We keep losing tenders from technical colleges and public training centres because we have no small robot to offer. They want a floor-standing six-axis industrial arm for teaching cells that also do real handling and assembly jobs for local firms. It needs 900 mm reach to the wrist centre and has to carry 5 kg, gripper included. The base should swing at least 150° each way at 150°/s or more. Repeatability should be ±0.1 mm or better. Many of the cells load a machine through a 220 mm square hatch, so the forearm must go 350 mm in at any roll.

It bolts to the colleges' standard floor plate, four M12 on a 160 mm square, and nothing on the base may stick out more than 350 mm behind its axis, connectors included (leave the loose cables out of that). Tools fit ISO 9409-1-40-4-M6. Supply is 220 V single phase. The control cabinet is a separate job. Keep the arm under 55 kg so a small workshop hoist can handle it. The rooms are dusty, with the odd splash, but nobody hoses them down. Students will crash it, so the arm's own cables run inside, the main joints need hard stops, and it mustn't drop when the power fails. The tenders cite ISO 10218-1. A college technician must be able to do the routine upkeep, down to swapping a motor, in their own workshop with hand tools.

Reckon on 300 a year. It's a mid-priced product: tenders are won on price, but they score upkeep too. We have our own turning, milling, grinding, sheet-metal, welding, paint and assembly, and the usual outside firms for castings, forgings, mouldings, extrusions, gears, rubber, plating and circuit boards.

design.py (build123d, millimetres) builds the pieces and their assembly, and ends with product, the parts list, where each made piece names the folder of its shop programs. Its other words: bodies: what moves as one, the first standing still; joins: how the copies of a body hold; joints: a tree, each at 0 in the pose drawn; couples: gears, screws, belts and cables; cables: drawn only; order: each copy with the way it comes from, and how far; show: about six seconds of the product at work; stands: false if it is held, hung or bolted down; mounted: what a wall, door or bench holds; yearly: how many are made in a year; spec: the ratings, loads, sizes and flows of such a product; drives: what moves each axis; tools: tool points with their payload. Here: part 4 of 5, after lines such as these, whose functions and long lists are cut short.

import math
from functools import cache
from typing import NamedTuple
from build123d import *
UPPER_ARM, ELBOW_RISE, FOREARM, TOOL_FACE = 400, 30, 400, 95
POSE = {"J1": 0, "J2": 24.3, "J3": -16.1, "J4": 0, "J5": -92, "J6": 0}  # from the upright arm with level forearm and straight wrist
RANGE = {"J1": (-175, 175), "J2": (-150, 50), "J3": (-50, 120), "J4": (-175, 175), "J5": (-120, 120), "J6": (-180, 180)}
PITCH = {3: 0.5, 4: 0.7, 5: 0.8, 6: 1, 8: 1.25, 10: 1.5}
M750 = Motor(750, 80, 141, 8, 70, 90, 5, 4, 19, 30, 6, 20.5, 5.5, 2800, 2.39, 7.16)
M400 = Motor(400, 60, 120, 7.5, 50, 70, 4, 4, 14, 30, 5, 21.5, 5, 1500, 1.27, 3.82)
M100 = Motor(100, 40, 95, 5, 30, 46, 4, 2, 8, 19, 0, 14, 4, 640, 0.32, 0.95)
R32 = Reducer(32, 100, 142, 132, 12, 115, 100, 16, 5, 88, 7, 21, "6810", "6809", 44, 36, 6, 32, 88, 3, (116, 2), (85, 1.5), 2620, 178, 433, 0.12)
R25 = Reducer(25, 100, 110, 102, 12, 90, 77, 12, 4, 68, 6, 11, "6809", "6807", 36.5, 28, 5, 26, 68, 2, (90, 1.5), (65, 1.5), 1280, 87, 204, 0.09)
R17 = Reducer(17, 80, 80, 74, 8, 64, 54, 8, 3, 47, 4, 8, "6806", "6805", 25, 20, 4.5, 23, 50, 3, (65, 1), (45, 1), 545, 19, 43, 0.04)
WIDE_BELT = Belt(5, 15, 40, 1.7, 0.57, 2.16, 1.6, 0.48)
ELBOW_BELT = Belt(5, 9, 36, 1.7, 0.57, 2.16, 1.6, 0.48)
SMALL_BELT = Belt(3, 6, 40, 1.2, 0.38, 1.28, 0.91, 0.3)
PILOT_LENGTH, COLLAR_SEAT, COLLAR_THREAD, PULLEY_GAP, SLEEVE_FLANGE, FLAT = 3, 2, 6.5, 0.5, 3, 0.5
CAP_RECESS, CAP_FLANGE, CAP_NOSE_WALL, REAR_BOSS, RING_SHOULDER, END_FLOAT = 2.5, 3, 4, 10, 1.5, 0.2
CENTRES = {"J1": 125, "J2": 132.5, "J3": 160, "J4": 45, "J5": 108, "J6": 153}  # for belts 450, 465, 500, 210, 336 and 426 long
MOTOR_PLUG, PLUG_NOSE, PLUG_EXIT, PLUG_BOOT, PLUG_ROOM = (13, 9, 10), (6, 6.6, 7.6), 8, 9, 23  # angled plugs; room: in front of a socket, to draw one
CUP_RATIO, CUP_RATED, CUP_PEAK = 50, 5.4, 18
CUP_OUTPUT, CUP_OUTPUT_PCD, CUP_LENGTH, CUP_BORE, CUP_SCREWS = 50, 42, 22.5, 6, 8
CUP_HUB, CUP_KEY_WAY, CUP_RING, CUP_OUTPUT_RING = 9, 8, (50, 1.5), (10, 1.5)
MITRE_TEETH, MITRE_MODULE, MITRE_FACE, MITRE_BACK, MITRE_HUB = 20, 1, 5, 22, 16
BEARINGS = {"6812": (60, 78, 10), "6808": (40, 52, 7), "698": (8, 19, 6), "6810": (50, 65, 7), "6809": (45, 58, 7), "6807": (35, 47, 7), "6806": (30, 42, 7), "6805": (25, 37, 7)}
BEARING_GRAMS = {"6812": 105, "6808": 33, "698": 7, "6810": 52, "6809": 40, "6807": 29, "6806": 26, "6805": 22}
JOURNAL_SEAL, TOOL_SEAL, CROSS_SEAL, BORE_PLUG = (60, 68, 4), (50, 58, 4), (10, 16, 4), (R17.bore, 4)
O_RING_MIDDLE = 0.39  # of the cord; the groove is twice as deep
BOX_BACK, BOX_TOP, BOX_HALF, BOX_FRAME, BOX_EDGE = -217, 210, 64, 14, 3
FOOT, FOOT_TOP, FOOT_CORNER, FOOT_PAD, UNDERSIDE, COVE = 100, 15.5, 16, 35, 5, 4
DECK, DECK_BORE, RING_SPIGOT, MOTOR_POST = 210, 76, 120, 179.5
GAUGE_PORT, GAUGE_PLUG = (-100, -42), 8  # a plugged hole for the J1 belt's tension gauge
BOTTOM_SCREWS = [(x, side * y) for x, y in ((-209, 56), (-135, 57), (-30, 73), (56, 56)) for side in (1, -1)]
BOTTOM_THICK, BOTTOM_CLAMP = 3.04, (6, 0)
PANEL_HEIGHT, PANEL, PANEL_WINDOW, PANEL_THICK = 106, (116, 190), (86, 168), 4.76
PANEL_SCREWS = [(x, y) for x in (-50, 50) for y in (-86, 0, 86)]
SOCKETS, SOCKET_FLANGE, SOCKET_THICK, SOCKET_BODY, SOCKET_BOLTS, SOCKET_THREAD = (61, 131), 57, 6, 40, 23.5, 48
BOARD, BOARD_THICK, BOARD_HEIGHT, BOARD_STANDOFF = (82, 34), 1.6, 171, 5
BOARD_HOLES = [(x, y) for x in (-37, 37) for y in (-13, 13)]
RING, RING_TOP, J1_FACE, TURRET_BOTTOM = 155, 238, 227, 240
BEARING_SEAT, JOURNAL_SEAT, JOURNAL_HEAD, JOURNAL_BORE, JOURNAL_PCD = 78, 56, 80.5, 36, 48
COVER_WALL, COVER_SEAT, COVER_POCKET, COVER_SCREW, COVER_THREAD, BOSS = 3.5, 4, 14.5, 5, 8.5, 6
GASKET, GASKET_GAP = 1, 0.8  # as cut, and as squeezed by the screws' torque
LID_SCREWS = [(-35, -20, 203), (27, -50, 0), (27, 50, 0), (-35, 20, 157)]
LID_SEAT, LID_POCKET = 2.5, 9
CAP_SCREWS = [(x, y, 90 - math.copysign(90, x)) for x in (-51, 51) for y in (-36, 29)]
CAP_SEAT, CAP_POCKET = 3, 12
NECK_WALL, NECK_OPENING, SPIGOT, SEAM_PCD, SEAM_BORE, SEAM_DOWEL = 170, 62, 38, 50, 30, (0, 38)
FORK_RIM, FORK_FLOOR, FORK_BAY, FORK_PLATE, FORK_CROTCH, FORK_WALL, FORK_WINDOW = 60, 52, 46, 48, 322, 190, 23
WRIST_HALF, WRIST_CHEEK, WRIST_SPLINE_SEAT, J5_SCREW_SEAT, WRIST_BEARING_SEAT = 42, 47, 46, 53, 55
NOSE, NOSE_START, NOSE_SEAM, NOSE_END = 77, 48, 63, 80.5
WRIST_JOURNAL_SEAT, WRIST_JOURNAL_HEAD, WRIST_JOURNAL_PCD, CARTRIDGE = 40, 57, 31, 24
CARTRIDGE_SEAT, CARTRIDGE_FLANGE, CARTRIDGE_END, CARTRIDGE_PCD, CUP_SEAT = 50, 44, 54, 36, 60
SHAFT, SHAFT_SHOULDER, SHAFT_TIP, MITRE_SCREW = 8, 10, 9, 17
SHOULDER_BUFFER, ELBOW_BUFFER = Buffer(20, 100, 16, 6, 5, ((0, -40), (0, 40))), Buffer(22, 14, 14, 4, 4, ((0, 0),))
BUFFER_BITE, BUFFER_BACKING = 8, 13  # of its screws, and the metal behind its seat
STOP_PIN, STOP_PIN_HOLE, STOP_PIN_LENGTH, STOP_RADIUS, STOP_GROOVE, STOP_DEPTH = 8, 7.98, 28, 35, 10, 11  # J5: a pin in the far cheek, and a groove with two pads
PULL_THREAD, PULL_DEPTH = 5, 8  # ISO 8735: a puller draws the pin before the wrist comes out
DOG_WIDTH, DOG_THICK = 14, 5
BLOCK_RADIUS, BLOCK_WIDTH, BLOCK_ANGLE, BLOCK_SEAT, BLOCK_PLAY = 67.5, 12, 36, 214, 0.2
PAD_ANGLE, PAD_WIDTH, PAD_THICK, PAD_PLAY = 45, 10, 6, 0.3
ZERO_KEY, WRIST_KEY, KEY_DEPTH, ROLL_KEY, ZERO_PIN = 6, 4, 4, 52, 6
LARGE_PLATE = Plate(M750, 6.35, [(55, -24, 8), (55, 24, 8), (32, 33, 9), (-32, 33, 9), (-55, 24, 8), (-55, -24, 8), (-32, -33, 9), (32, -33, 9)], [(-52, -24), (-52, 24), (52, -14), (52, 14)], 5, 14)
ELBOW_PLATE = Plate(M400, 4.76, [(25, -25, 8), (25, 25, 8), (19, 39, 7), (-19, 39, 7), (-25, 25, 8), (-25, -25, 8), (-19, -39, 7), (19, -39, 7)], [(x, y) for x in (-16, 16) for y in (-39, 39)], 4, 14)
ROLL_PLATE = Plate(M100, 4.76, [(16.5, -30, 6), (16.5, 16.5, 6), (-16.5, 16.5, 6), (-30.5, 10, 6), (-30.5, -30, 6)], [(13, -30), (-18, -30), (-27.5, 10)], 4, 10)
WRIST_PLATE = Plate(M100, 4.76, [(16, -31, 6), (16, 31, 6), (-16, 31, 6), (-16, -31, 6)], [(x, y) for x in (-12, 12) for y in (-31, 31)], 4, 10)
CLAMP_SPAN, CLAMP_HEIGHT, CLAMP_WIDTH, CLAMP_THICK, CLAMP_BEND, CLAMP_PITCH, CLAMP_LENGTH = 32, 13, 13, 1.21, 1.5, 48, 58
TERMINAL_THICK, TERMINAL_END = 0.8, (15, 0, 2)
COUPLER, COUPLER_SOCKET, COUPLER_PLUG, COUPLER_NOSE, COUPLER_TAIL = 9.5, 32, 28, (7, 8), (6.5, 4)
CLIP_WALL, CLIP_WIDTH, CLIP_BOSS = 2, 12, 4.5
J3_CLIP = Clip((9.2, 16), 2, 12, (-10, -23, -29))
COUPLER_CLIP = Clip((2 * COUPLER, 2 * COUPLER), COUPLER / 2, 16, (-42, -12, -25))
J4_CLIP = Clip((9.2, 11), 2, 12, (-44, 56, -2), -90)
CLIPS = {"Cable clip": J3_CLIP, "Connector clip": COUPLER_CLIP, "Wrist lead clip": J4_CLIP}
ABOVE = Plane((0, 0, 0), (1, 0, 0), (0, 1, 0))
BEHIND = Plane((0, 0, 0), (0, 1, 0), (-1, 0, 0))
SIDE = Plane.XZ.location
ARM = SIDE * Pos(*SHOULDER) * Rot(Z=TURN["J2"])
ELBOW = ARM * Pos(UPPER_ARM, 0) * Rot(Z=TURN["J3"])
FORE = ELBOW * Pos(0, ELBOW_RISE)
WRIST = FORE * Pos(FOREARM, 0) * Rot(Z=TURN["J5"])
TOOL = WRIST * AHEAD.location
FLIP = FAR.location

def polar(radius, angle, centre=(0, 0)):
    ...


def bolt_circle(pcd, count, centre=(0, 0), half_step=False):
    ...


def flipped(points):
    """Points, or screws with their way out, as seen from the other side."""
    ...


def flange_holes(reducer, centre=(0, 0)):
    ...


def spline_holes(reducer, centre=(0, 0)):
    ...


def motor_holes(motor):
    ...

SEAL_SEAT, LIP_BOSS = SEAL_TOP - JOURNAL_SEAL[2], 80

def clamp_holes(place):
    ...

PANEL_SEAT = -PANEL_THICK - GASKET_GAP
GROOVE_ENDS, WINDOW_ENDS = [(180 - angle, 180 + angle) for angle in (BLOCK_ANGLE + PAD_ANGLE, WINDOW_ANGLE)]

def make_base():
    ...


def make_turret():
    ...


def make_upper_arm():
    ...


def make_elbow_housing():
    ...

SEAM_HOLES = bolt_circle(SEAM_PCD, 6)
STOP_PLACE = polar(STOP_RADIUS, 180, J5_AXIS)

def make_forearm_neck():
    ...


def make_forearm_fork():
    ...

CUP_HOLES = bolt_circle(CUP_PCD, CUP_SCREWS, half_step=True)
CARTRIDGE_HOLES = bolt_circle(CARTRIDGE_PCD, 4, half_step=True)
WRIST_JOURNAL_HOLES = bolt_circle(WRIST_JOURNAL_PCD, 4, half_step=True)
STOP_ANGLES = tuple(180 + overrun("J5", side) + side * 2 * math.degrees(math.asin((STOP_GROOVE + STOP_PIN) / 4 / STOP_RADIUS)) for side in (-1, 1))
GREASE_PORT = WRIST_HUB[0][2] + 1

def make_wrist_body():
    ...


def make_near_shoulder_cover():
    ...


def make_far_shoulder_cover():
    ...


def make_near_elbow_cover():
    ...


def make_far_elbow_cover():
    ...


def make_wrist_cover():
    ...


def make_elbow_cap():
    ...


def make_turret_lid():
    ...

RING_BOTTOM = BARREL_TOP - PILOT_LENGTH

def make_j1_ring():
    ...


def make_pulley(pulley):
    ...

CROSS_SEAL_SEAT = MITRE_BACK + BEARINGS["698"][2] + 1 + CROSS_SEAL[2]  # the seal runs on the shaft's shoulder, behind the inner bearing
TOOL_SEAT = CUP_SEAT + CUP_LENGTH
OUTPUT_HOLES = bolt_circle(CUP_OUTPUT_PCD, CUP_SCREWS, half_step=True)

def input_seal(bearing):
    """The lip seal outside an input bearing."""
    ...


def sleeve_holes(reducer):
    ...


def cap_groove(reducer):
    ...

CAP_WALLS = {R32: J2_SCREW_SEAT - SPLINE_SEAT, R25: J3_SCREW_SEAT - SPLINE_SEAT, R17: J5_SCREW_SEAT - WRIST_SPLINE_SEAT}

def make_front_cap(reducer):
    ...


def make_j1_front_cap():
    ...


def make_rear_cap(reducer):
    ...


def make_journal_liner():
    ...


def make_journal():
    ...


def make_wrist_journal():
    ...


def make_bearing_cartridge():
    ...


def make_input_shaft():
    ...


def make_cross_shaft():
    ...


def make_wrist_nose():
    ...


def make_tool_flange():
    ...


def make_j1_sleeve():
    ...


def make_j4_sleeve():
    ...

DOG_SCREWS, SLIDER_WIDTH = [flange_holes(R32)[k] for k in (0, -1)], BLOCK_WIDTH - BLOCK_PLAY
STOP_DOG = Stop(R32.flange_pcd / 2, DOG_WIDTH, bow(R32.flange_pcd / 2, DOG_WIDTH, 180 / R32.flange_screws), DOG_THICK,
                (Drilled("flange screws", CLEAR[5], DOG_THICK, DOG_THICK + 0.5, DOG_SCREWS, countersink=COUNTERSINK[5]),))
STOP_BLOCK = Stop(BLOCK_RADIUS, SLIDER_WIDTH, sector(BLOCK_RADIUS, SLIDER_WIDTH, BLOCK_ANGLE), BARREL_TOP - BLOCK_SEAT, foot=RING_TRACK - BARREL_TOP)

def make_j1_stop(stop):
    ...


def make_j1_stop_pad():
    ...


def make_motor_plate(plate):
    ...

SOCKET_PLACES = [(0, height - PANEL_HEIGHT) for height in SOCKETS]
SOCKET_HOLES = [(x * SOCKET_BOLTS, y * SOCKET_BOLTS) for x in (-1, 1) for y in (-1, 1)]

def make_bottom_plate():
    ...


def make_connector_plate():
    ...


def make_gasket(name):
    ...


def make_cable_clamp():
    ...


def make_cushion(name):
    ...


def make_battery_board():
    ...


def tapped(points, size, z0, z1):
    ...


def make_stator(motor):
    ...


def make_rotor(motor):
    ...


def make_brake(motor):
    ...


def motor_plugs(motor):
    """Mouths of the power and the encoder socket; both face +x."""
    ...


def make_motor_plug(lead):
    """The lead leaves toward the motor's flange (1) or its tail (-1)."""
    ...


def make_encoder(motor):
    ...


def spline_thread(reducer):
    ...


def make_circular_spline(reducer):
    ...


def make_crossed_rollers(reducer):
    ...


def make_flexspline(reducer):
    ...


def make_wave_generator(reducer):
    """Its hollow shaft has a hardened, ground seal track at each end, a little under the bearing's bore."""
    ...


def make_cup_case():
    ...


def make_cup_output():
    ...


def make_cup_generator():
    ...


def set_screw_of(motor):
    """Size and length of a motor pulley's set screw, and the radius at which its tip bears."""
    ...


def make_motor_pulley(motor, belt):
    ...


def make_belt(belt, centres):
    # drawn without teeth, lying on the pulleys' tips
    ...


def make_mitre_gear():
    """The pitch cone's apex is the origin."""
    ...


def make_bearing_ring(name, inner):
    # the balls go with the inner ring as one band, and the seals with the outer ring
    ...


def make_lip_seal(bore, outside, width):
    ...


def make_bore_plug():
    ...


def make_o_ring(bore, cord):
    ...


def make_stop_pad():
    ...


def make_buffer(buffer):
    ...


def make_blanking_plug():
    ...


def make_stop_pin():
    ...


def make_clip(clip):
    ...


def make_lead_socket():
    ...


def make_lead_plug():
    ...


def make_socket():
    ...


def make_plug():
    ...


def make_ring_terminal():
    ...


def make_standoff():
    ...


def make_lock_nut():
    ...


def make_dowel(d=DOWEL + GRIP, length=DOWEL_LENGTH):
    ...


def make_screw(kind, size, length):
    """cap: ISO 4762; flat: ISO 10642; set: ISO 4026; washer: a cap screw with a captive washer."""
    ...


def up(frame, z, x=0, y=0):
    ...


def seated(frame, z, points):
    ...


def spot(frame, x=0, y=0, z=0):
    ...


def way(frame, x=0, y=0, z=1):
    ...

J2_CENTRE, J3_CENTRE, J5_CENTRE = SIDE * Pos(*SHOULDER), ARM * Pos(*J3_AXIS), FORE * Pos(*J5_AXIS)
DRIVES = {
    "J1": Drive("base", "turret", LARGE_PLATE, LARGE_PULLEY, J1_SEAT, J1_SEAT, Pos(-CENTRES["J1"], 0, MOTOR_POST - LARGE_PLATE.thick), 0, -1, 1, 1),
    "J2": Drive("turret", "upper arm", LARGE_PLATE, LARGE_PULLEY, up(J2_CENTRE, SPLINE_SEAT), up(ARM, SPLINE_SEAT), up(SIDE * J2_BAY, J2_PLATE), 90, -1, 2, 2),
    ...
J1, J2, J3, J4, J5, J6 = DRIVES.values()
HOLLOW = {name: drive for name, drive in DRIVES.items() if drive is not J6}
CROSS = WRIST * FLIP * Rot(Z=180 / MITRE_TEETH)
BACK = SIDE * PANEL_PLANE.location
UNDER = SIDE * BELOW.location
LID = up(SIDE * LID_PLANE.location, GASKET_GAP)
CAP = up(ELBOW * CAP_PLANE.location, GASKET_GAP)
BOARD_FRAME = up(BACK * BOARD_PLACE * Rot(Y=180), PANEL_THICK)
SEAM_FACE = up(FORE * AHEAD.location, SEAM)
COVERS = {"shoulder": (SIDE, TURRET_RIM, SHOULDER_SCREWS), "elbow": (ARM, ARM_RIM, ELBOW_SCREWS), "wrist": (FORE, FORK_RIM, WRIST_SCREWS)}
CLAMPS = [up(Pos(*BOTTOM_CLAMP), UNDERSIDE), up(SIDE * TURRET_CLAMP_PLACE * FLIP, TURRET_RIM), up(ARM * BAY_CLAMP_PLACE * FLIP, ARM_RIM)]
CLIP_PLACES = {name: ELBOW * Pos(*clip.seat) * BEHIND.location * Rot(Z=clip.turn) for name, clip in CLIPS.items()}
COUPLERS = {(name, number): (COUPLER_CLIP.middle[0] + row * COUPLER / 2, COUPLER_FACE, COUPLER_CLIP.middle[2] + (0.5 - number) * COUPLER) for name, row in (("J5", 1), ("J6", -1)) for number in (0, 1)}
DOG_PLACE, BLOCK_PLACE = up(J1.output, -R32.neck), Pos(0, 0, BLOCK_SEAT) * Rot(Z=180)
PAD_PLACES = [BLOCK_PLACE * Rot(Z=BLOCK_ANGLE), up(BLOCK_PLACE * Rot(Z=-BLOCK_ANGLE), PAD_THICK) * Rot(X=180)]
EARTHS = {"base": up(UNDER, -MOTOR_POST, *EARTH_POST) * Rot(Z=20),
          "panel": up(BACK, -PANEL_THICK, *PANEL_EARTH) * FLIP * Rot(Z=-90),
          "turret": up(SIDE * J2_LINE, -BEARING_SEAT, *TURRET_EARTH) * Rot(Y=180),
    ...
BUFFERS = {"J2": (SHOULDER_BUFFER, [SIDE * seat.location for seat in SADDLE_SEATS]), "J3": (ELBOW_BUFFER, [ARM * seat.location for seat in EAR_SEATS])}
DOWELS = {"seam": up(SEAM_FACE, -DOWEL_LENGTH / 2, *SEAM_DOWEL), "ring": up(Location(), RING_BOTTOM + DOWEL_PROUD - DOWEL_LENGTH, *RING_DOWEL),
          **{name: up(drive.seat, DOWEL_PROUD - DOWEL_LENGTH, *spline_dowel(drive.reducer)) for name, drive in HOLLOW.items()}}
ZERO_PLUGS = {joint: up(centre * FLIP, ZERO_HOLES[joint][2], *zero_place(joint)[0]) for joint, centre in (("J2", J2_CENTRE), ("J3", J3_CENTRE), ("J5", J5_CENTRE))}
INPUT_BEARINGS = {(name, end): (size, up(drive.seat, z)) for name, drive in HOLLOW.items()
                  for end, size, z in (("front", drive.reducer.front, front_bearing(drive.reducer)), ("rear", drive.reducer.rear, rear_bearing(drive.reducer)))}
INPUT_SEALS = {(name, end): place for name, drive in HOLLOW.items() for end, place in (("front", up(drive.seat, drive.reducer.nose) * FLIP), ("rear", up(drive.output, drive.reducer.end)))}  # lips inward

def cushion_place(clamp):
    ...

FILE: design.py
def cover_place(name, side):
    frame, rim, _ = COVERS[name]
    return up(frame * FLIP if side == "far" else frame, rim + GASKET_GAP)


def gasket_places(name):
    frame, rim, _ = COVERS[name]
    return [up(frame, side * (rim + GASKET_GAP / 2) - GASKET / 2) for side in (1, -1)]


def input_rings(size, inner):
    return [place * make_bearing_ring(size, inner) for other, place in INPUT_BEARINGS.values() if other == size]


def input_seals(size):
    return [INPUT_SEALS[key] * make_lip_seal(*input_seal(size)) for key, (other, _) in INPUT_BEARINGS.items() if other == size]


def plugs_like(lead):
    return [drive.servo * Pos(*mouth) * make_motor_plug(lead) for drive in DRIVES.values() if drive.lead == lead for mouth in motor_plugs(drive.motor)]


def radial(frame, z, r):
    return up(frame, z) * Rot(Y=90) * Pos(0, 0, r)


def drive_screws(name, drive):
    size, length, tip = set_screw_of(drive.motor)
    plate, motor, reducer, home = drive.plate, drive.motor, drive.reducer, "forearm" if drive is J6 else drive.parent
    plate_heads = seated(drive.bay * FLIP, 0, flipped(plate.slots)) if drive in (J1, J4) else seated(drive.bay, plate.thick, plate.slots)
    sets = {f"{name} motor": (("cap", motor.screw, math.floor(motor.flange + plate.thick + 0.3)), home, seated(drive.bay * FLIP, motor.flange, flipped(motor_holes(motor)))),
            f"{name} plate": (("washer", plate.screw, plate.length), home, plate_heads),
            f"{name} motor pulley": (("set", size, length), f"{name} motor", [radial(drive.bay, motor.belt_line, tip + length)])}
    if drive is J6:
        return sets
    heads, spline_length = J1_FACE - DECK if drive is J1 else CAP_WALLS[reducer] + CAP_FLANGE, {5: 25, 4: 20, 3: 16}[reducer.screw]
    plain = [hole for hole in flange_holes(reducer) if drive is not J1 or hole not in DOG_SCREWS]
    sets |= {f"{name} flange": (("cap", reducer.screw, {5: 40, 4: 30, 3: 30}[reducer.screw]), drive.child, seated(drive.output, -reducer.neck, plain)),
             f"{name} spline": (("cap", reducer.screw, spline_length), drive.parent, seated(drive.seat, heads, spline_holes(reducer))),
             f"{name} pulley": (("cap", 3, drive.pulley.screw), f"{name} input", seated(drive.seat, reducer.collar_end + drive.pulley.seat, drive.pulley.holes))}
    if drive in (J1, J4):
        sets[f"{name} sleeve"] = (("cap", 3, 8), drive.child, seated(drive.output * FLIP, SLEEVE_FLANGE - reducer.end, sleeve_holes(reducer)))
    return sets


# Each set of screws: ((kind, size, length), body, places)
SCREWS = {
    **{key: screws for name, drive in DRIVES.items() for key, screws in drive_screws(name, drive).items()},
    **{f"{side} {name} cover": (("cap", COVER_SCREW, 12), body, seated(cover_place(name, side), COVER_SEAT, flipped(COVERS[name][2]) if side == "far" else COVERS[name][2]))
       for name, body in (("shoulder", "turret"), ("elbow", "upper arm"), ("wrist", "forearm")) for side in ("near", "far")},
    "base clamp": (("flat", 4, 10), "base", seated(UNDER, BOTTOM_THICK - UNDERSIDE, clamp_holes(Pos(*BOTTOM_CLAMP)))),
    **{f"{name} clamp": (("cap", 4, 8), body, seated(place, CLAMP_THICK, clamp_holes(Location()))) for name, body, place in zip(("turret", "bay"), ("turret", "upper arm"), CLAMPS[1:])},
    **{name: (("cap", 4, 10), "elbow", [up(CLIP_PLACES[name], CLIP_WALL, 0, clip.screw)]) for name, clip in CLIPS.items()},
    "J1 dog": (("flat", 5, 45), "turret", seated(DOG_PLACE, DOG_THICK, DOG_SCREWS)),
    "J1 pads": (("flat", 3, 10), "base", seated(Location(), BLOCK_SEAT + PAD_THICK, [polar(BLOCK_RADIUS, angle) for angle in GROOVE_ENDS])),
    "J2 journal": (("cap", 4, 30), "upper arm", seated(ARM * FLIP, JOURNAL_HEAD - 4, bolt_circle(JOURNAL_PCD, 6))),
    "J3 journal": (("cap", 4, 30), "elbow", seated(ELBOW * FLIP, JOURNAL_HEAD - 4, bolt_circle(JOURNAL_PCD, 6))),
    "J5 journal": (("cap", 3, 20), "wrist", seated(WRIST * FLIP, WRIST_JOURNAL_HEAD - 3.5, WRIST_JOURNAL_HOLES)),
    **{f"{joint} stop {n}": (("cap", buffer.screw, buffer.floor + BUFFER_BITE), DRIVES[joint].parent, seated(seat, buffer.floor, buffer.holes))
       for joint, (buffer, seats) in BUFFERS.items() for n, seat in enumerate(seats, 1)},
    "seam": (("cap", 5, 20), "forearm", seated(FORE * BEHIND.location, -NECK_WALL, SEAM_HOLES)),
    "cartridge": (("cap", 3, 10), "wrist", seated(TOOL, CARTRIDGE_END, CARTRIDGE_HOLES)),
    "nose": (("cap", 3, 25), "wrist", seated(TOOL, NOSE_END - 3, CUP_HOLES)),
    "tool flange": (("cap", 3, 12), "flange", seated(TOOL, TOOL_FACE - 6, OUTPUT_HOLES)),
    "input gear": (("set", 4, 4), "J6 input", [radial(TOOL, MITRE_SCREW, SHAFT / 2 - FLAT + 4)]),
    "wave generator": (("washer", 3, 8), "J6 input", [up(TOOL, CUP_SEAT + CUP_HUB)]),
    "cross gear": (("set", 4, 4), "cross shaft", [radial(CROSS, MITRE_SCREW, SHAFT / 2 - FLAT + 4)]),
    "cross pulley": (("set", 4, 6), "cross shaft", [radial(CROSS, FORK_PLATE + M100.belt_line, SHAFT / 2 - FLAT + 6)]),
    "lid": (("cap", 4, 10), "turret", seated(LID, LID_SEAT, LID_SCREWS)),
    "cap": (("cap", 4, 10), "elbow", seated(CAP, CAP_SEAT, CAP_SCREWS)),
    "bottom": (("flat", 3, 8), "base", seated(UNDER, BOTTOM_THICK - UNDERSIDE, BOTTOM_SCREWS)),
    "panel": (("flat", 4, 12), "base", seated(BACK, 0, PANEL_SCREWS)),
    "sockets": (("flat", 3, 10), "base", [up(BACK * Pos(*place), SOCKET_THICK, *hole) for place in SOCKET_PLACES for hole in SOCKET_HOLES]),
    "board": (("cap", 3, 5), "base", seated(BOARD_FRAME, BOARD_STANDOFF + BOARD_THICK, BOARD_HOLES)),
    **{f"{name} earth": (("washer", 4, 5 if name == "panel" else 10), "base" if name == "panel" else name.removesuffix(" onward"), [up(place, TERMINAL_THICK)]) for name, place in EARTHS.items()},
    "gauge port": (("set", GAUGE_PLUG, 6), "base", [Pos(*GAUGE_PORT, BOX_TOP + 0.3)]),
    "grease port": (("set", 8, 6), "wrist", [up(WRIST * BEHIND.location, GREASE_PORT - 1.5)]),
    "grease vent": (("set", 8, 6), "wrist", [up(WRIST * ABOVE.location, GREASE_PORT - 1.5)]),
}


def screw_name(kind, size, length):
    return {"cap": "Screw", "flat": "Countersunk screw", "set": "Set screw", "washer": "Washer screw"}[kind] + f" M{size}x{length}"


def screws_like(*screw):
    return [place * make_screw(*screw) for kind, _, places in SCREWS.values() if kind == screw for place in places]


def screws(key):
    """The names of the copies in one set."""
    kind, _, places = SCREWS[key]
    before = sum(len(other[2]) for other in list(SCREWS.values())[:list(SCREWS).index(key)] if other[0] == kind)
    return [f"{screw_name(*kind)}-{before + k + 1}" for k in range(len(places))]


def o_ring_place(drive):
    return up(drive.output, O_RING_MIDDLE * drive.reducer.ring[1] - drive.reducer.length)


def cap_o_ring(drive):
    return up(drive.seat, cap_groove(drive.reducer)[1]) * make_o_ring(*drive.reducer.cap_ring)


def pulley_of(drive):
    return up(drive.seat, drive.reducer.collar_end) * make_pulley(drive.pulley)


def sleeve_place(drive):
    return up(drive.output, drive.reducer.end)


def belt_of(name):
    drive = DRIVES[name]
    return up(drive.bay, drive.motor.belt_line) * make_belt(drive.pulley.belt, CENTRES[name])


FAR_BEARINGS = [up(centre * FLIP, BEARING_SEAT - BEARINGS["6812"][2]) for centre in (J2_CENTRE, J3_CENTRE)]
WRIST_BEARING = up(J5_CENTRE * FLIP, WRIST_BEARING_SEAT - BEARINGS["6808"][2])
SHAFT_BEARINGS = [up(TOOL, MITRE_BACK), up(TOOL, CARTRIDGE_END - BEARINGS["698"][2]), up(CROSS, MITRE_BACK), up(CROSS, WRIST_JOURNAL_HEAD - BEARINGS["698"][2])]

if __name__ == "__main__":
    assembly = Compound(children=[
        SIDE * make_base(),  # Base-1
        up(UNDER, -UNDERSIDE) * make_bottom_plate(),  # Bottom plate-1
        up(BACK, -PANEL_THICK) * make_connector_plate(),  # Connector plate-1
        up(BACK, PANEL_SEAT + (GASKET_GAP - GASKET) / 2) * make_gasket("panel"),  # Panel gasket-1
        *[BACK * Pos(*place) * make_socket() for place in SOCKET_PLACES],  # Socket
        *[BACK * Pos(*place) * make_plug() for place in SOCKET_PLACES],  # Plug
        *[place * make_standoff() for place in seated(BOARD_FRAME, 0, BOARD_HOLES)],  # Standoff
        up(BOARD_FRAME, BOARD_STANDOFF) * make_battery_board(),  # Battery board-1
        *[place * make_ring_terminal() for place in EARTHS.values()],  # Earth terminal
        Pos(0, 0, RING_BOTTOM) * make_j1_ring(),  # J1 ring-1
        BLOCK_PLACE * make_j1_stop(STOP_BLOCK),  # J1 stop block-1
        *[place * make_j1_stop_pad() for place in PAD_PLACES],  # J1 stop pad
        DOG_PLACE * make_j1_stop(STOP_DOG),  # J1 stop dog-1
        SIDE * make_turret(),  # Turret-1
        LID * make_turret_lid(),  # Turret lid-1
        up(LID, -(GASKET_GAP + GASKET) / 2) * make_gasket("lid"),  # Lid gasket-1
        cover_place("shoulder", "near") * make_near_shoulder_cover(),  # Near shoulder cover-1
        cover_place("shoulder", "far") * make_far_shoulder_cover(),  # Far shoulder cover-1
        *[place * make_gasket("shoulder") for place in gasket_places("shoulder")],  # Shoulder gasket
        ARM * make_upper_arm(),  # Upper arm-1
        cover_place("elbow", "near") * make_near_elbow_cover(),  # Near elbow cover-1
        cover_place("elbow", "far") * make_far_elbow_cover(),  # Far elbow cover-1
        *[place * make_gasket("elbow") for place in gasket_places("elbow")],  # Elbow gasket
        ELBOW * make_elbow_housing(),  # Elbow housing-1
        CAP * make_elbow_cap(),  # Elbow cap-1
        up(CAP, -(GASKET_GAP + GASKET) / 2) * make_gasket("cap"),  # Cap gasket-1
        FORE * make_forearm_neck(),  # Forearm neck-1
        *[place * make_dowel() for place in DOWELS.values()],  # Dowel
        FORE * make_forearm_fork(),  # Forearm fork-1
        *[cover_place("wrist", side) * make_wrist_cover() for side in ("near", "far")],  # Wrist cover
        *[place * make_gasket("wrist") for place in gasket_places("wrist")],  # Wrist gasket
        WRIST * make_wrist_body(),  # Wrist body-1
        up(TOOL, NOSE_SEAM) * make_wrist_nose(),  # Wrist nose-1
        up(TOOL, TOOL_SEAT) * make_tool_flange(),  # Tool flange-1
        *[drive.servo * make_stator(M750) for drive in (J1, J2)],  # Stator 750 W
        *[drive.bay * make_rotor(M750) for drive in (J1, J2)],  # Rotor 750 W
        *[drive.servo * make_brake(M750) for drive in (J1, J2)],  # Brake 750 W
        *[drive.servo * make_encoder(M750) for drive in (J1, J2)],  # Encoder 750 W
        J3.servo * make_stator(M400),  # Stator 400 W-1
        J3.bay * make_rotor(M400),  # Rotor 400 W-1
        J3.servo * make_brake(M400),  # Brake 400 W-1
        J3.servo * make_encoder(M400),  # Encoder 400 W-1
        *[drive.bay * make_stator(M100) for drive in (J4, J5, J6)],  # Stator 100 W
        *[drive.bay * make_rotor(M100) for drive in (J4, J5, J6)],  # Rotor 100 W
        *[drive.servo * make_brake(M100) for drive in (J4, J5, J6)],  # Brake 100 W
        *[drive.servo * make_encoder(M100) for drive in (J4, J5, J6)],  # Encoder 100 W
        *plugs_like(-1),  # Rear exit plug
        *plugs_like(1),  # Front exit plug
        *[drive.bay * make_motor_plate(LARGE_PLATE) for drive in (J1, J2)],  # Large motor plate
        J3.bay * make_motor_plate(ELBOW_PLATE),  # J3 motor plate-1
        J4.bay * make_motor_plate(ROLL_PLATE),  # J4 motor plate-1
        *[drive.bay * make_motor_plate(WRIST_PLATE) for drive in (J5, J6)],  # Wrist motor plate
        *[drive.bay * make_motor_pulley(M750, WIDE_BELT) for drive in (J1, J2)],  # Motor pulley 750 W
        J3.bay * make_motor_pulley(M400, ELBOW_BELT),  # Motor pulley 400 W-1
        *[place * make_motor_pulley(M100, SMALL_BELT) for place in (J4.bay, J5.bay, J6.bay, up(CROSS, FORK_PLATE))],  # Motor pulley 100 W
        *[pulley_of(drive) for drive in (J1, J2)],  # Large pulley
        pulley_of(J3),  # J3 pulley-1
        pulley_of(J4),  # J4 pulley-1
        pulley_of(J5),  # J5 pulley-1
        belt_of("J1"),  # J1 belt-1
        belt_of("J2"),  # J2 belt-1
        belt_of("J3"),  # J3 belt-1
        belt_of("J4"),  # J4 belt-1
        belt_of("J5"),  # J5 belt-1
        belt_of("J6"),  # J6 belt-1
        *[drive.seat * make_circular_spline(R32) for drive in (J1, J2)],  # Circular spline 32
        *[drive.seat * make_crossed_rollers(R32) for drive in (J1, J2)],  # Crossed rollers 32
        *[drive.output * make_flexspline(R32) for drive in (J1, J2)],  # Flexspline 32
        *[drive.seat * make_wave_generator(R32) for drive in (J1, J2)],  # Wave generator 32
        *[o_ring_place(drive) * make_o_ring(*R32.ring) for drive in (J1, J2)],  # O-ring 32
        J1.seat * make_j1_front_cap(),  # J1 front cap-1
        J2.seat * make_front_cap(R32),  # Front cap 32-1
        *[cap_o_ring(drive) for drive in (J1, J2)],  # Cap O-ring 32
        *[drive.output * make_rear_cap(R32) for drive in (J1, J2)],  # Rear cap 32
        J3.seat * make_circular_spline(R25),  # Circular spline 25-1
        J3.seat * make_crossed_rollers(R25),  # Crossed rollers 25-1
        J3.output * make_flexspline(R25),  # Flexspline 25-1
        J3.seat * make_wave_generator(R25),  # Wave generator 25-1
        o_ring_place(J3) * make_o_ring(*R25.ring),  # O-ring 25-1
        J3.seat * make_front_cap(R25),  # Front cap 25-1
        cap_o_ring(J3),  # Cap O-ring 25-1
        J3.output * make_rear_cap(R25),  # Rear cap 25-1
        *[drive.seat * make_circular_spline(R17) for drive in (J4, J5)],  # Circular spline 17
        *[drive.seat * make_crossed_rollers(R17) for drive in (J4, J5)],  # Crossed rollers 17
        *[drive.output * make_flexspline(R17) for drive in (J4, J5)],  # Flexspline 17
        *[drive.seat * make_wave_generator(R17) for drive in (J4, J5)],  # Wave generator 17
        *[o_ring_place(drive) * make_o_ring(*R17.ring) for drive in (J4, J5)],  # O-ring 17
        *[drive.seat * make_front_cap(R17) for drive in (J4, J5)],  # Front cap 17
        *[cap_o_ring(drive) for drive in (J4, J5)],  # Cap O-ring 17
        *[drive.output * make_rear_cap(R17) for drive in (J4, J5)],  # Rear cap 17
        *input_rings("6810", True),  # Inner ring 6810
        *input_rings("6810", False),  # Outer ring 6810
        *input_rings("6809", True),  # Inner ring 6809
        *input_rings("6809", False),  # Outer ring 6809
        *input_rings("6807", True),  # Inner ring 6807
        *input_rings("6807", False),  # Outer ring 6807
        *input_rings("6806", True),  # Inner ring 6806
        *input_rings("6806", False),  # Outer ring 6806
        *input_rings("6805", True),  # Inner ring 6805
        *input_rings("6805", False),  # Outer ring 6805
        *input_seals("6810"),  # Input seal 50
        *input_seals("6809"),  # Input seal 45
        *input_seals("6807"),  # Input seal 35
        *input_seals("6806"),  # Input seal 30
        *input_seals("6805"),  # Input seal 25
        up(J5.seat, R17.end + 1) * make_bore_plug(),  # Bore plug-1
        J6.seat * make_cup_case(),  # Circular spline 14-1
        J6.seat * make_cup_output(),  # Flexspline 14-1
        J6.seat * make_cup_generator(),  # Wave generator 14-1
        up(J6.seat, O_RING_MIDDLE * CUP_RING[1]) * make_o_ring(*CUP_RING),  # O-ring 14-1
        up(TOOL, TOOL_SEAT - O_RING_MIDDLE * CUP_OUTPUT_RING[1]) * make_o_ring(*CUP_OUTPUT_RING),  # Output O-ring-1
        up(TOOL, NOSE_END) * FLIP * make_lip_seal(*TOOL_SEAL),  # Tool seal-1
        sleeve_place(J1) * make_j1_sleeve(),  # J1 sleeve-1
        sleeve_place(J4) * make_j4_sleeve(),  # J4 sleeve-1
        *[up(link * FLIP, JOURNAL_SEAT) * make_journal() for link in (ARM, ELBOW)],  # Journal
        *[up(link * FLIP, JOURNAL_SEAT) * make_journal_liner() for link in (ARM, ELBOW)],  # Journal liner
        *[place * make_bearing_ring("6812", True) for place in FAR_BEARINGS],  # Inner ring 6812
        *[place * make_bearing_ring("6812", False) for place in FAR_BEARINGS],  # Outer ring 6812
        *[up(centre * FLIP, SEAL_SEAT) * make_lip_seal(*JOURNAL_SEAL) for centre in (J2_CENTRE, J3_CENTRE)],  # Journal seal
        up(WRIST * FLIP, WRIST_JOURNAL_SEAT) * make_wrist_journal(),  # Wrist journal-1
        WRIST_BEARING * make_bearing_ring("6808", True),  # Inner ring 6808-1
        WRIST_BEARING * make_bearing_ring("6808", False),  # Outer ring 6808-1
        up(TOOL, CARTRIDGE_SEAT) * make_bearing_cartridge(),  # Bearing cartridge-1
        TOOL * make_input_shaft(),  # Input shaft-1
        CROSS * make_cross_shaft(),  # Cross shaft-1
        up(WRIST, -CROSS_SEAL_SEAT) * make_lip_seal(*CROSS_SEAL),  # Cross shaft seal-1
        *[frame * make_mitre_gear() for frame in (TOOL, CROSS)],  # Mitre gear
        *[place * make_bearing_ring("698", True) for place in SHAFT_BEARINGS],  # Inner ring 698
        *[place * make_bearing_ring("698", False) for place in SHAFT_BEARINGS],  # Outer ring 698

        *[seat * make_buffer(SHOULDER_BUFFER) for seat in BUFFERS["J2"][1]],  # J2 stop pad
        *[seat * make_buffer(ELBOW_BUFFER) for seat in BUFFERS["J3"][1]],  # J3 stop pad
        *[up(WRIST * FLIP, WRIST_HALF - STOP_DEPTH, *polar(STOP_RADIUS, angle)) * make_stop_pad() for angle in STOP_ANGLES],  # J5 stop pad
        up(FORE * FLIP, FORK_RIM - STOP_PIN_LENGTH, *STOP_PLACE) * make_stop_pin(),  # Stop pin-1
        *[place * make_blanking_plug() for place in ZERO_PLUGS.values()],  # Blanking plug
        *[place * make_cable_clamp() for place in CLAMPS],  # Cable clamp
        *[cushion_place(clamp) * make_cushion("base") for clamp in CLAMPS[:2]],  # Base cushion
        cushion_place(CLAMPS[2]) * make_cushion("bay"),  # Bay cushion-1
        CLIP_PLACES["Cable clip"] * make_clip(J3_CLIP),  # Cable clip-1
        CLIP_PLACES["Connector clip"] * make_clip(COUPLER_CLIP),  # Connector clip-1
        CLIP_PLACES["Wrist lead clip"] * make_clip(J4_CLIP),  # Wrist lead clip-1
        *[ELBOW * Pos(*place) * ABOVE.location * make_lead_socket() for place in COUPLERS.values()],  # Lead socket
        *[ELBOW * Pos(*place) * ABOVE.location * make_lead_plug() for place in COUPLERS.values()],  # Lead plug
        up(SEAM_FACE, PILOT_LENGTH + 0.5) * Rot(Z=90) * make_cushion("forearm"),  # Forearm cushion-1
        *[place * make_lock_nut() for place in seated(CLAMPS[0], CLAMP_THICK, clamp_holes(Location()))],  # Lock nut M4
        *screws_like("cap", 3, 5),  # Screw M3x5
        *screws_like("cap", 3, 8),  # Screw M3x8
        *screws_like("cap", 3, 10),  # Screw M3x10
        *screws_like("cap", 3, 12),  # Screw M3x12
        *screws_like("cap", 3, 16),  # Screw M3x16
        *screws_like("cap", 3, 20),  # Screw M3x20
        *screws_like("cap", 3, 25),  # Screw M3x25
        *screws_like("cap", 3, 30),  # Screw M3x30
        *screws_like("cap", 4, 8),  # Screw M4x8
        *screws_like("cap", 4, 10),  # Screw M4x10
        *screws_like("cap", 4, 12),  # Screw M4x12
        *screws_like("cap", 4, 20),  # Screw M4x20
        *screws_like("cap", 4, 30),  # Screw M4x30
        *screws_like("cap", 5, 12),  # Screw M5x12
        *screws_like("cap", 5, 14),  # Screw M5x14
        *screws_like("cap", 5, 20),  # Screw M5x20
        *screws_like("cap", 5, 25),  # Screw M5x25
        *screws_like("cap", 5, 40),  # Screw M5x40
        *screws_like("flat", 3, 8),  # Countersunk screw M3x8
        *screws_like("flat", 3, 10),  # Countersunk screw M3x10
        *screws_like("flat", 4, 10),  # Countersunk screw M4x10
        *screws_like("flat", 4, 12),  # Countersunk screw M4x12
        *screws_like("flat", 5, 45),  # Countersunk screw M5x45
        *screws_like("set", 4, 4),  # Set screw M4x4
        *screws_like("set", 4, 6),  # Set screw M4x6
        *screws_like("set", 5, 10),  # Set screw M5x10
        *screws_like("set", 8, 6),  # Set screw M8x6
        *screws_like("washer", 3, 8),  # Washer screw M3x8
        *screws_like("washer", 4, 5),  # Washer screw M4x5
        *screws_like("washer", 4, 10),  # Washer screw M4x10
        *screws_like("washer", 4, 14),  # Washer screw M4x14
        *screws_like("washer", 5, 14),  # Washer screw M5x14
    ])


# ================================================================ the product
def copies(name, *numbers):
    return [f"{name}-{n}" for n in numbers]


def servo(drive, *parts):
    return [f"{part} {drive.motor.watts} W-{drive.motor_no}" for part in parts]


def gearing(drive, *parts):
    return [f"{part} 14-1" if drive is J6 else f"{part} {drive.reducer.size}-{drive.reducer_no}" for part in parts]


def bearing(name, number):
    return [f"Inner ring {name}-{number}", f"Outer ring {name}-{number}"]


def input_bearing(name, end):
    size = INPUT_BEARINGS[name, end][0]
    return bearing(size, [key for key, (other, _) in INPUT_BEARINGS.items() if other == size].index((name, end)) + 1)


def shaft_seal(name, end):
    size = INPUT_BEARINGS[name, end][0]
    return one_of(f"Input seal {BEARINGS[size][0]}", [key for key, (other, _) in INPUT_BEARINGS.items() if other == size], (name, end))


def reducer_cap(name, end):
    own = {("J1", "front"): "J1 front cap-1", ("J2", "front"): "Front cap 32-1"}
    return own.get((name, end), *gearing(DRIVES[name], f"{end.capitalize()} cap"))


def coupler(key):
    return [one_of(half, COUPLERS, key) for half in ("Lead socket", "Lead plug")]


def plugs(drive):
    first = 2 * [other for other in DRIVES.values() if other.lead == drive.lead].index(drive) + 1
    return copies("Front exit plug" if drive.lead > 0 else "Rear exit plug", first, first + 1)


def one_of(piece, places, key):
    return f"{piece}-{list(places).index(key) + 1}"


PLATES = dict(zip(DRIVES, ("Large motor plate-1", "Large motor plate-2", "J3 motor plate-1", "J4 motor plate-1", "Wrist motor plate-1", "Wrist motor plate-2")))
PULLEYS = dict(zip(DRIVES, ("Large pulley-1", "Large pulley-2", "J3 pulley-1", "J4 pulley-1", "J5 pulley-1", "Motor pulley 100 W-4")))
WHITE, BRIGHT, BLACK = "#efefeb paint", "polished aluminium", "black rubber"


def made(material, finish, *names):
    return {name: {"folder": name.lower().replace(" ", "_"), "material": material, "finish": finish} for name in names}


def bought(name, finish, material, grams=None, threads=None):
    return {"bought": name, "finish": finish, "material": material} | ({"grams": round(grams, 1)} if grams else {}) | ({"threads": threads} if threads else {})


def servo_pieces(motor, belt):
    name = f"AC servo motor {motor.watts} W 220 V {motor.rated} N m 3000 rpm, {motor.frame} frame, short shaft {motor.shaft} x {motor.shaft_length}, with 24 V brake and 17-bit absolute encoder"
    size = set_screw_of(motor)[0]
    thread = [{"male": False, "d": size, "pitch": PITCH[size], "from": [belt.radius - 2, 0, motor.belt_line], "to": [motor.shaft / 2, 0, motor.belt_line]}]
    return {f"Stator {motor.watts} W": bought(name, "black paint", "steel", 0.55 * motor.grams),
            f"Rotor {motor.watts} W": bought(name, "steel", "steel", 0.2 * motor.grams),
            f"Brake {motor.watts} W": bought(name, "dark grey paint", "steel", 0.21 * motor.grams),
            f"Encoder {motor.watts} W": bought(name, "#a02420 plastic", "PBT-GF30", 0.04 * motor.grams),
            f"Motor pulley {motor.watts} W": bought(f"flanged timing pulley HTD {belt.pitch}M, {belt.teeth} teeth, for {belt.width} mm belt, bore {motor.shaft}", "aluminium", "aluminium 6061-T6", threads=thread)}


def reducer_pieces(reducer):
    name = f"hollow strain wave reducer size {reducer.size}, {reducer.ratio}:1, open type, with crossed roller bearing, output seal and loose wave generator shaft"
    return {f"Circular spline {reducer.size}": bought(name, "steel", "steel", 0.35 * reducer.grams, tapped(spline_holes(reducer), reducer.screw, 0, -spline_thread(reducer))),
            f"Crossed rollers {reducer.size}": bought(name, "chrome", "steel", 0.02 * reducer.grams),
            f"Flexspline {reducer.size}": bought(name, "blackened steel", "steel", 0.39 * reducer.grams),
            f"Wave generator {reducer.size}": bought(name, "steel", "steel", 0.24 * reducer.grams, tapped(bolt_circle(reducer.collar_pcd, 4), 3, reducer.collar_end, reducer.collar_end - COLLAR_THREAD)),
            **{f"{kind} {reducer.size}": {"bought": "ORING {}x{}".format(*ring), "material": "rubber NBR"} for kind, ring in (("O-ring", reducer.ring), ("Cap O-ring", reducer.cap_ring))}}


def screw_piece(kind, size, length):
    if kind == "washer":
        return bought(f"socket cap screw M{size}x{length} with captive washer", "zinc steel", "steel", threads=[{"male": True, "d": size, "pitch": PITCH[size], "from": [0, 0, 0], "to": [0, 0, -length]}])
    return {"bought": {"cap": "ISO4762", "flat": "ISO10642", "set": "ISO4026"}[kind] + f" M{size}x{length}"} | ({"finish": "zinc steel"} if (kind, size, length) in SEEN_SCREWS else {})


SEEN_SCREWS = [SCREWS[key][0] for key in ("near shoulder cover", "lid")]
CUP = f"strain wave reducer size 14, {CUP_RATIO}:1, cup type, with crossed roller bearing"
PIECES = {
    **made("aluminium A356", WHITE, "Base", "Turret", "Upper arm", "Elbow housing", "Forearm neck", "Forearm fork", "Wrist body",
           "Near shoulder cover", "Far shoulder cover", "Near elbow cover", "Far elbow cover", "Wrist cover", "Elbow cap"),
    **made("aluminium 6061-T6", WHITE, "Turret lid", "Wrist nose"),
    **made("aluminium 6061-T6", BRIGHT, "J1 ring"),
    **made("aluminium 6061-T6", "aluminium", "Large pulley", "J3 pulley", "J4 pulley", "J5 pulley", "Bearing cartridge", "J1 front cap",
           *[f"{end} cap {reducer.size}" for reducer in (R32, R25, R17) for end in ("Front", "Rear")]),
    **made("aluminium 5052-H32", WHITE, "Connector plate"),
    **made("stainless steel 303", "stainless steel", "Tool flange"),
    **made("steel C45", "blackened steel", "Journal", "Wrist journal", "Input shaft", "Cross shaft"),
    **made("alloy steel 42CrMo4", "blackened steel", "J1 stop dog", "J1 stop block"),
    **made("mild steel S235", "zinc steel", "Bottom plate", "Large motor plate", "J3 motor plate", "J4 motor plate", "Wrist motor plate"),
    **made("steel DC01", "zinc steel", "Cable clamp"),
    **made("acetal (POM)", "white plastic", "J1 sleeve", "J4 sleeve", "Journal liner", "J1 stop pad"),
    **made("rubber NBR", BLACK, "Shoulder gasket", "Elbow gasket", "Wrist gasket", "Cap gasket", "Lid gasket", "Panel gasket"),
    **made("rubber NBR", BLACK, "Base cushion", "Bay cushion", "Forearm cushion"),
    **made("FR4", "green plastic", "Battery board"),
    **servo_pieces(M750, WIDE_BELT), **servo_pieces(M400, ELBOW_BELT), **servo_pieces(M100, SMALL_BELT),
    **reducer_pieces(R32), **reducer_pieces(R25), **reducer_pieces(R17),
    "Circular spline 14": bought(CUP, "steel", "steel", 190),
    "Flexspline 14": bought(CUP, "blackened steel", "steel", 200, tapped(OUTPUT_HOLES, 3, CUP_LENGTH, CUP_LENGTH - 7)),
    "Wave generator 14": bought(CUP, "steel", "steel", 40),
    **{name: {"bought": "ORING {}x{}".format(*ring), "material": "rubber NBR"} for name, ring in (("O-ring 14", CUP_RING), ("Output O-ring", CUP_OUTPUT_RING))},
    **{f"{name} belt": bought(f"timing belt HTD {round(drive.pulley.belt.teeth * drive.pulley.belt.pitch + 2 * CENTRES[name])}-{drive.pulley.belt.pitch}M-{drive.pulley.belt.width}, glass cord", BLACK, "rubber CR") for name, drive in DRIVES.items()},
    "Mitre gear": bought(f"mitre gear module {MITRE_MODULE}, {MITRE_TEETH} teeth, hardened, bore {SHAFT}", "steel", "steel",
                         threads=[{"male": False, "d": 4, "pitch": PITCH[4], "from": [MITRE_HUB / 2, 0, MITRE_SCREW], "to": [SHAFT / 2, 0, MITRE_SCREW]}]),
    **{f"{ring} ring {name}": bought("ball bearing {}-{}, {} x {} x {}".format(name, "2RS" if name in ("6812", "6808") else "2RZ with non-contact seals", *BEARINGS[name]), "steel", "steel", share * grams)
       for name, grams in BEARING_GRAMS.items() for ring, share in (("Inner", 0.35), ("Outer", 0.65))},
    "Journal seal": bought("radial shaft seal {} x {} x {}".format(*JOURNAL_SEAL), BLACK, "rubber NBR"),
    "Tool seal": bought("radial shaft seal {} x {} x {}".format(*TOOL_SEAL), BLACK, "rubber NBR"),
    **{f"Input seal {BEARINGS[size][0]}": bought("springless radial shaft seal {} x {} x {}, for 10 m/s".format(*input_seal(size)), BLACK, "rubber NBR") for size, _ in INPUT_BEARINGS.values()},
    "Cross shaft seal": bought("springless radial shaft seal {} x {} x {}".format(*CROSS_SEAL), BLACK, "rubber NBR"),
    "Bore plug": bought("rubber-covered sealing cap {} x {}".format(*BORE_PLUG), BLACK, "rubber NBR"),  # keeps the mitre gears' grease out of J5's hollow shaft
    **{f"{joint} stop pad": bought(f"polyurethane buffer 95 Shore A, {buffer.width} x {buffer.length} x {buffer.thick}, with bushed holes", "black plastic", "TPU") for joint, (buffer, _) in BUFFERS.items()},
    "J5 stop pad": bought(f"polyurethane buffer 95 Shore A, {STOP_GROOVE} x {STOP_DEPTH}", "black plastic", "TPU"),
    "Stop pin": bought(f"hardened pull dowel ISO 8735, {STOP_PIN} m6 x {STOP_PIN_LENGTH}, tapped M{PULL_THREAD}", "steel", "steel", threads=tapped([(0, 0)], PULL_THREAD, STOP_PIN_LENGTH, STOP_PIN_LENGTH - PULL_DEPTH)),
    "Blanking plug": bought(f"blanking plug for a {ZERO_PIN} hole", "black plastic", "LDPE"),
    # power and encoder plugs are keyed differently and drawn alike
    **{f"{end} exit plug": bought(f"keyed angled servo motor plug, 7 poles, 6 A (18 A peak) 250 V, with seal, {end.lower()} exit", "black plastic", "PBT-GF30") for end in ("Rear", "Front")},
    # the four pairs are keyed differently and drawn alike
    **{f"Lead {half}": bought(f"keyed latching in-line connector pair, dia {COUPLER}, 6 poles and screen, 3 A 250 V, leading earth pole, with cable grips", "grey plastic", "PBT-GF30", 5) for half in ("socket", "plug")},
    **{name: bought(f"rubber-lined P-clip {size}, for M4", BLACK, "steel", grams) for name, size, grams in zip(CLIPS, (12, 21, 10), (6, 9, 5))},
    # the two pairs are keyed differently and drawn alike
    "Socket": bought("keyed circular flange socket, shell 48, 42 poles, 10 A 500 V", "#6a6a6c paint", "zinc", 130, [{"male": True, "d": SOCKET_THREAD, "pitch": 1.5, "from": [0, 0, 8], "to": [0, 0, 20]}]),
    "Plug": bought("keyed circular cable plug with coupling nut and clamp, shell 48, 42 poles, 10 A 500 V", "dark nickel", "zinc", 220, [{"male": False, "d": SOCKET_THREAD, "pitch": 1.5, "from": [0, 0, 8], "to": [0, 0, 20]}]),
    "Standoff": bought(f"hexagon standoff M3 x {BOARD_STANDOFF}, male and female", "brass", "brass C360",
                       threads=[{"male": True, "d": 3, "pitch": PITCH[3], "from": [0, 0, 0], "to": [0, 0, -4]}, *tapped([(0, 0)], 3, BOARD_STANDOFF, 0.5)]),
    "Earth terminal": bought("ring terminal M4 for 1.5 mm2", "tin", "copper"),
    "Lock nut M4": {"bought": "ISO10511 M4"},
    "Dowel": {"bought": "ISO2338 4x10"},
    **{screw_name(*kind): screw_piece(*kind) for kind, _, _ in SCREWS.values()},
}

BODIES = {
    "base": ["Base-1"],
    "turret": ["Turret-1", "Turret lid-1", "Lid gasket-1", "Near shoulder cover-1", "Far shoulder cover-1", *copies("Shoulder gasket", 1, 2), "J1 sleeve-1", "J1 stop dog-1",
               "Outer ring 6812-1", "Journal seal-1", "Cable clamp-2", "Base cushion-2", *copies("J2 stop pad", 1, 2)],
    "upper arm": ["Upper arm-1", "Near elbow cover-1", "Far elbow cover-1", *copies("Elbow gasket", 1, 2), "Journal-1", "Inner ring 6812-1", "Outer ring 6812-2", "Journal seal-2", "Cable clamp-3",
                  "Bay cushion-1", "Journal liner-1", *copies("J3 stop pad", 1, 2)],
    "elbow": ["Elbow housing-1", "Elbow cap-1", "Cap gasket-1", "Journal-2", "Journal liner-2", "Inner ring 6812-2", *[f"{name}-1" for name in CLIPS], *[half for key in COUPLERS for half in coupler(key)]],
    "forearm": ["Forearm neck-1", "Forearm fork-1", "Dowel-1", "Forearm cushion-1", *copies("Wrist cover", 1, 2), *copies("Wrist gasket", 1, 2), "J4 sleeve-1", "Outer ring 6808-1", "Stop pin-1"],
    "wrist": ["Wrist body-1", "Wrist nose-1", "Wrist journal-1", "Inner ring 6808-1", "Bearing cartridge-1", *copies("Outer ring 698", 1, 2, 3, 4), "Circular spline 14-1",
              "O-ring 14-1", "Tool seal-1", "Cross shaft seal-1", *copies("J5 stop pad", 1, 2)],
    "flange": ["Tool flange-1", "Flexspline 14-1", "Output O-ring-1"],
    "J6 input": ["Input shaft-1", "Wave generator 14-1", "Mitre gear-1", *copies("Inner ring 698", 1, 2)],
    "cross shaft": ["Cross shaft-1", "Mitre gear-2", PULLEYS["J6"], *copies("Inner ring 698", 3, 4)],
}
for name, drive in DRIVES.items():
    BODIES["forearm" if drive is J6 else drive.parent] += [*servo(drive, "Stator", "Brake", "Encoder"), *plugs(drive), PLATES[name], f"{name} belt-1"]
    BODIES[f"{name} motor"] = servo(drive, "Rotor", "Motor pulley")
for name, drive in HOLLOW.items():
    front, rear = input_bearing(name, "front"), input_bearing(name, "rear")
    BODIES[drive.parent] += [*gearing(drive, "Circular spline", "Crossed rollers", "Cap O-ring"), reducer_cap(name, "front"), shaft_seal(name, "front"), front[1], one_of("Dowel", DOWELS, name)]
    BODIES[drive.child] += [*gearing(drive, "Flexspline", "O-ring"), reducer_cap(name, "rear"), shaft_seal(name, "rear"), rear[1]]
    BODIES[f"{name} input"] = [*gearing(drive, "Wave generator"), PULLEYS[name], front[0], rear[0]]
BODIES["J5 input"].append("Bore plug-1")
for name in EARTHS:
    BODIES[SCREWS[f"{name} earth"][1]].append(one_of("Earth terminal", EARTHS, name))
for name in ZERO_PLUGS:
    BODIES[DRIVES[name].parent].append(one_of("Blanking plug", ZERO_PLUGS, name))
for key, (_, body, _) in SCREWS.items():
    BODIES[body] += screws(key)


def hinge(name, on, moves, frame, sign=1):
    return {"name": name, "type": "hinge", "on": on, "moves": moves, "at": spot(frame), "axis": way(frame, z=sign)}


SIGN = {name: -1 if drive in (J1, J4) else 1 for name, drive in DRIVES.items()}
# J6's motor also turns when J5 moves, which the controller makes good; the couples leave that share out
JOINTS = [
    *[hinge(name, drive.parent, drive.child, drive.seat, SIGN[name]) | {"range": [round(end - POSE[name], 1) for end in RANGE[name]]} for name, drive in DRIVES.items()],
    *[hinge(f"{name} input", drive.parent, f"{name} input", drive.seat, SIGN[name]) for name, drive in DRIVES.items()],
    hinge("cross shaft", "wrist", "cross shaft", up(CROSS, WRIST_JOURNAL_SEAT)),
    *[hinge(f"{name} motor", "forearm" if drive is J6 else drive.parent, f"{name} motor", drive.bay) for name, drive in DRIVES.items()],
]
COUPLES = [
    *[{"follows": f"{name} input", "drive": name, "ratio": -(CUP_RATIO if drive is J6 else drive.reducer.ratio), "between": gearing(drive, "Wave generator", "Flexspline"), "unit": True} for name, drive in DRIVES.items()],
    {"follows": "cross shaft", "drive": "J6 input", "ratio": -1, "between": ["Mitre gear-2", "Mitre gear-1"]},
    *[{"follows": f"{name} motor", "drive": "cross shaft" if drive is J6 else f"{name} input", "between": [*servo(drive, "Motor pulley"), PULLEYS[name]], "belt": f"{name} belt-1"} for name, drive in DRIVES.items()],
]
PRESSED = [
    *[(f"Inner ring 6812-{n}", f"Journal-{n}") for n in (1, 2)], ("Inner ring 6808-1", "Wrist journal-1"),
    *[(f"Inner ring 698-{n}", "Input shaft-1" if n < 3 else "Cross shaft-1") for n in (1, 2, 3, 4)],
    *[(input_bearing(name, end)[0], *gearing(DRIVES[name], "Wave generator")) for name, end in INPUT_BEARINGS],
    *[(shaft_seal(*key), reducer_cap(*key)) for key in INPUT_SEALS], ("Cross shaft seal-1", "Wrist journal-1"), ("Bore plug-1", *gearing(J5, "Wave generator")),
    ("Journal seal-1", "Turret-1"), ("Journal seal-2", "Upper arm-1"), ("Tool seal-1", "Wrist nose-1"),
    ("Dowel-1", "Forearm neck-1"), ("Dowel-2", "Base-1"), *[(one_of("Dowel", DOWELS, name), *gearing(drive, "Circular spline")) for name, drive in HOLLOW.items()],
    ("Stop pin-1", "Forearm fork-1"), ("Forearm cushion-1", "Forearm fork-1"), *zip(copies("Blanking plug", 1, 2, 3), ("Turret-1", "Upper arm-1", "Forearm fork-1")),
    *[(plug, *servo(drive, "Encoder")) for drive in DRIVES.values() for plug in plugs(drive)],
]
JOINS = [*[[*pair, "press"] for pair in PRESSED], *[[pad, "Wrist body-1", "glue"] for pad in copies("J5 stop pad", 1, 2)],
         *[[coupler(key)[0], "Connector clip-1", "clamp"] for key in COUPLERS]]


# ---------------------------------------------------------------- order of assembly
def put(names, frame=None, travel=60, sign=1):
    step = {"put": [names] if isinstance(names, str) else names}
    return step if frame is None else step | {"from": way(frame, z=sign), "travel": travel}


def screw_in(key, travel=60):
    return put(screws(key), SCREWS[key][2][0], travel)


def group(name, *steps):
    return {"group": name, "steps": list(steps)}


def fit_motor(name, travel):
    """The motor is screwed to its plate on the bench; sliding the plate tensions the belt."""
    drive = DRIVES[name]
    return [group(f"{name} servo", put(servo(drive, "Stator", "Rotor", "Brake", "Encoder")), put(PLATES[name], drive.bay), screw_in(f"{name} motor", 160),
                  put(servo(drive, "Motor pulley"), drive.bay), screw_in(f"{name} motor pulley")),
            put(f"@{name} servo", drive.bay, travel, SIGN[name]), {"put": [f"{name} belt-1"], "in_place": "wound"}, screw_in(f"{name} plate", travel)]


def sealed_cap(name, end):
    """A cap gets its lip seal and its O-ring or cable sleeve on the bench."""
    drive, sign = DRIVES[name], 1 if end == "front" else -1
    sleeve = [put(f"{name} sleeve-1", drive.output, 100, -1), screw_in(f"{name} sleeve")] if drive in (J1, J4) else []
    return group(f"{name} {end} cap", put(reducer_cap(name, end)), put(shaft_seal(name, end), drive.seat, 20, sign), *([put(gearing(drive, "Cap O-ring"), drive.seat, 20, -1)] if sign > 0 else sleeve))


def fit_reducer(name):
    drive = DRIVES[name]
    return [sealed_cap(name, "rear"), put(f"@{name} rear cap", drive.output, 60),
            group(f"{name} reducer", put(gearing(drive, "Circular spline", "Crossed rollers", "Flexspline")), put(one_of("Dowel", DOWELS, name), drive.seat, 20), put(gearing(drive, "O-ring"), drive.output, 30, -1)),
            put(f"@{name} reducer", drive.output, 90), screw_in(f"{name} flange")]


def fit_generator(name, travel):
    """The wave generator takes its two bearings on the bench, and is slid into the greased flexspline; mounting sleeves lead the seals' lips onto it."""
    drive = DRIVES[name]
    return [group(f"{name} generator", put(gearing(drive, "Wave generator")), put(input_bearing(name, "front"), drive.seat, 30), put(input_bearing(name, "rear"), drive.seat, 30, -1),
                  *([put("Bore plug-1", drive.seat, 20, -1)] if drive is J5 else [])),
            put(f"@{name} generator", drive.seat, travel)]


def close_reducer(name, travel=90):
    return [*fit_generator(name, travel), sealed_cap(name, "front"), put(f"@{name} front cap", DRIVES[name].seat, travel)]


def fit_input(name, travel):
    return [screw_in(f"{name} spline", travel), put(PULLEYS[name], DRIVES[name].seat, travel), screw_in(f"{name} pulley", travel), *fit_motor(name, travel)]


def into_fork(link, frame, travel):
    """Between the cheeks, then sideways onto the reducer's dowel; the journal and the front cap follow from either side, and centre it."""
    return {"put": [f"@{link}"], "path": [way(frame, z=-PILOT_LENGTH - 0.3), way(frame, x=travel, z=0)]}


def fit_journal(name, number):
    """The bearing is pressed onto the journal on the bench, and slides into the cheek with it."""
    side = DRIVES[name].seat * FLIP
    return [put(f"Journal seal-{number}", side), put(f"Journal liner-{number}", side),
            group(f"{name} journal", put(f"Journal-{number}"), put(bearing("6812", number), side, 30, -1)), put(f"@{name} journal", side), screw_in(f"{name} journal")]


def fit_shaft(name, shaft, housing, frame, number, *seals):
    """The outer bearing is pressed on first, and the other once the shaft is through its housing."""
    return [put(housing), *[put(seal, frame, 30, -1) for seal in seals],
            group(name, put(shaft), put(bearing("698", 2 * number), frame, 30)), put(f"@{name}", frame, 70), put(bearing("698", 2 * number - 1), frame, 30, -1),
            put(f"Mitre gear-{number}", frame, 30, -1), screw_in(f"{name} gear", 20)]


def fit_buffers(joint):
    return [step for n, seat in enumerate(BUFFERS[joint][1], 1) for step in (put(f"{joint} stop pad-{n}", seat, 30), screw_in(f"{joint} stop {n}", 30))]


def fit_plugs(name, travel):
    """In past the motor's tail, then sideways into their sockets."""
    drive = DRIVES[name]
    return {"put": plugs(drive), "path": [way(drive.servo, x=PLUG_ROOM - MOTOR_PLUG[0] - 0.5 if drive is J5 else PLUG_NOSE[0] + 0.5, z=0), way(drive.servo, z=-travel)]}


def fit_earth(name, travel):
    return [put(one_of("Earth terminal", EARTHS, name), EARTHS[name], travel), screw_in(f"{name} earth", travel)]


def fit_clamp(name, cushion, number):
    return [put(cushion, CLAMPS[number - 1], 30), put(f"Cable clamp-{number}", CLAMPS[number - 1], 30), screw_in(f"{name} clamp")]


def fit_clip(name):
    return [put(f"{name}-1", CLIP_PLACES[name], 110), screw_in(name, 110)]


def fit_covers(name, near, far_side):
    return [step for n, side, cover in ((1, "near", near), (2, "far", far_side))
            for step in (put(f"{name.capitalize()} gasket-{n}", cover_place(name, side)), put(cover, cover_place(name, side)), screw_in(f"{side} {name} cover"))]


WRIST_STEPS = [
    put("Wrist body-1"), put(copies("J5 stop pad", 1, 2), CROSS, 20), screw_in("grease port", 20), screw_in("grease vent", 20),
    group("J6 cartridge", *fit_shaft("input", "Input shaft-1", "Bearing cartridge-1", TOOL, 1)), put("@J6 cartridge", TOOL, 80), screw_in("cartridge"),
    group("J6 reducer", put(gearing(J6, "Circular spline", "Flexspline", "Wave generator")), put("O-ring 14-1", TOOL, 20, -1)), put("@J6 reducer", TOOL), screw_in("wave generator"),
    put("Wrist nose-1", TOOL), screw_in("nose"), put("Tool seal-1", TOOL, 20), put("Output O-ring-1", TOOL, 20), put("Tool flange-1", TOOL, 20), screw_in("tool flange"), *fit_reducer("J5")]
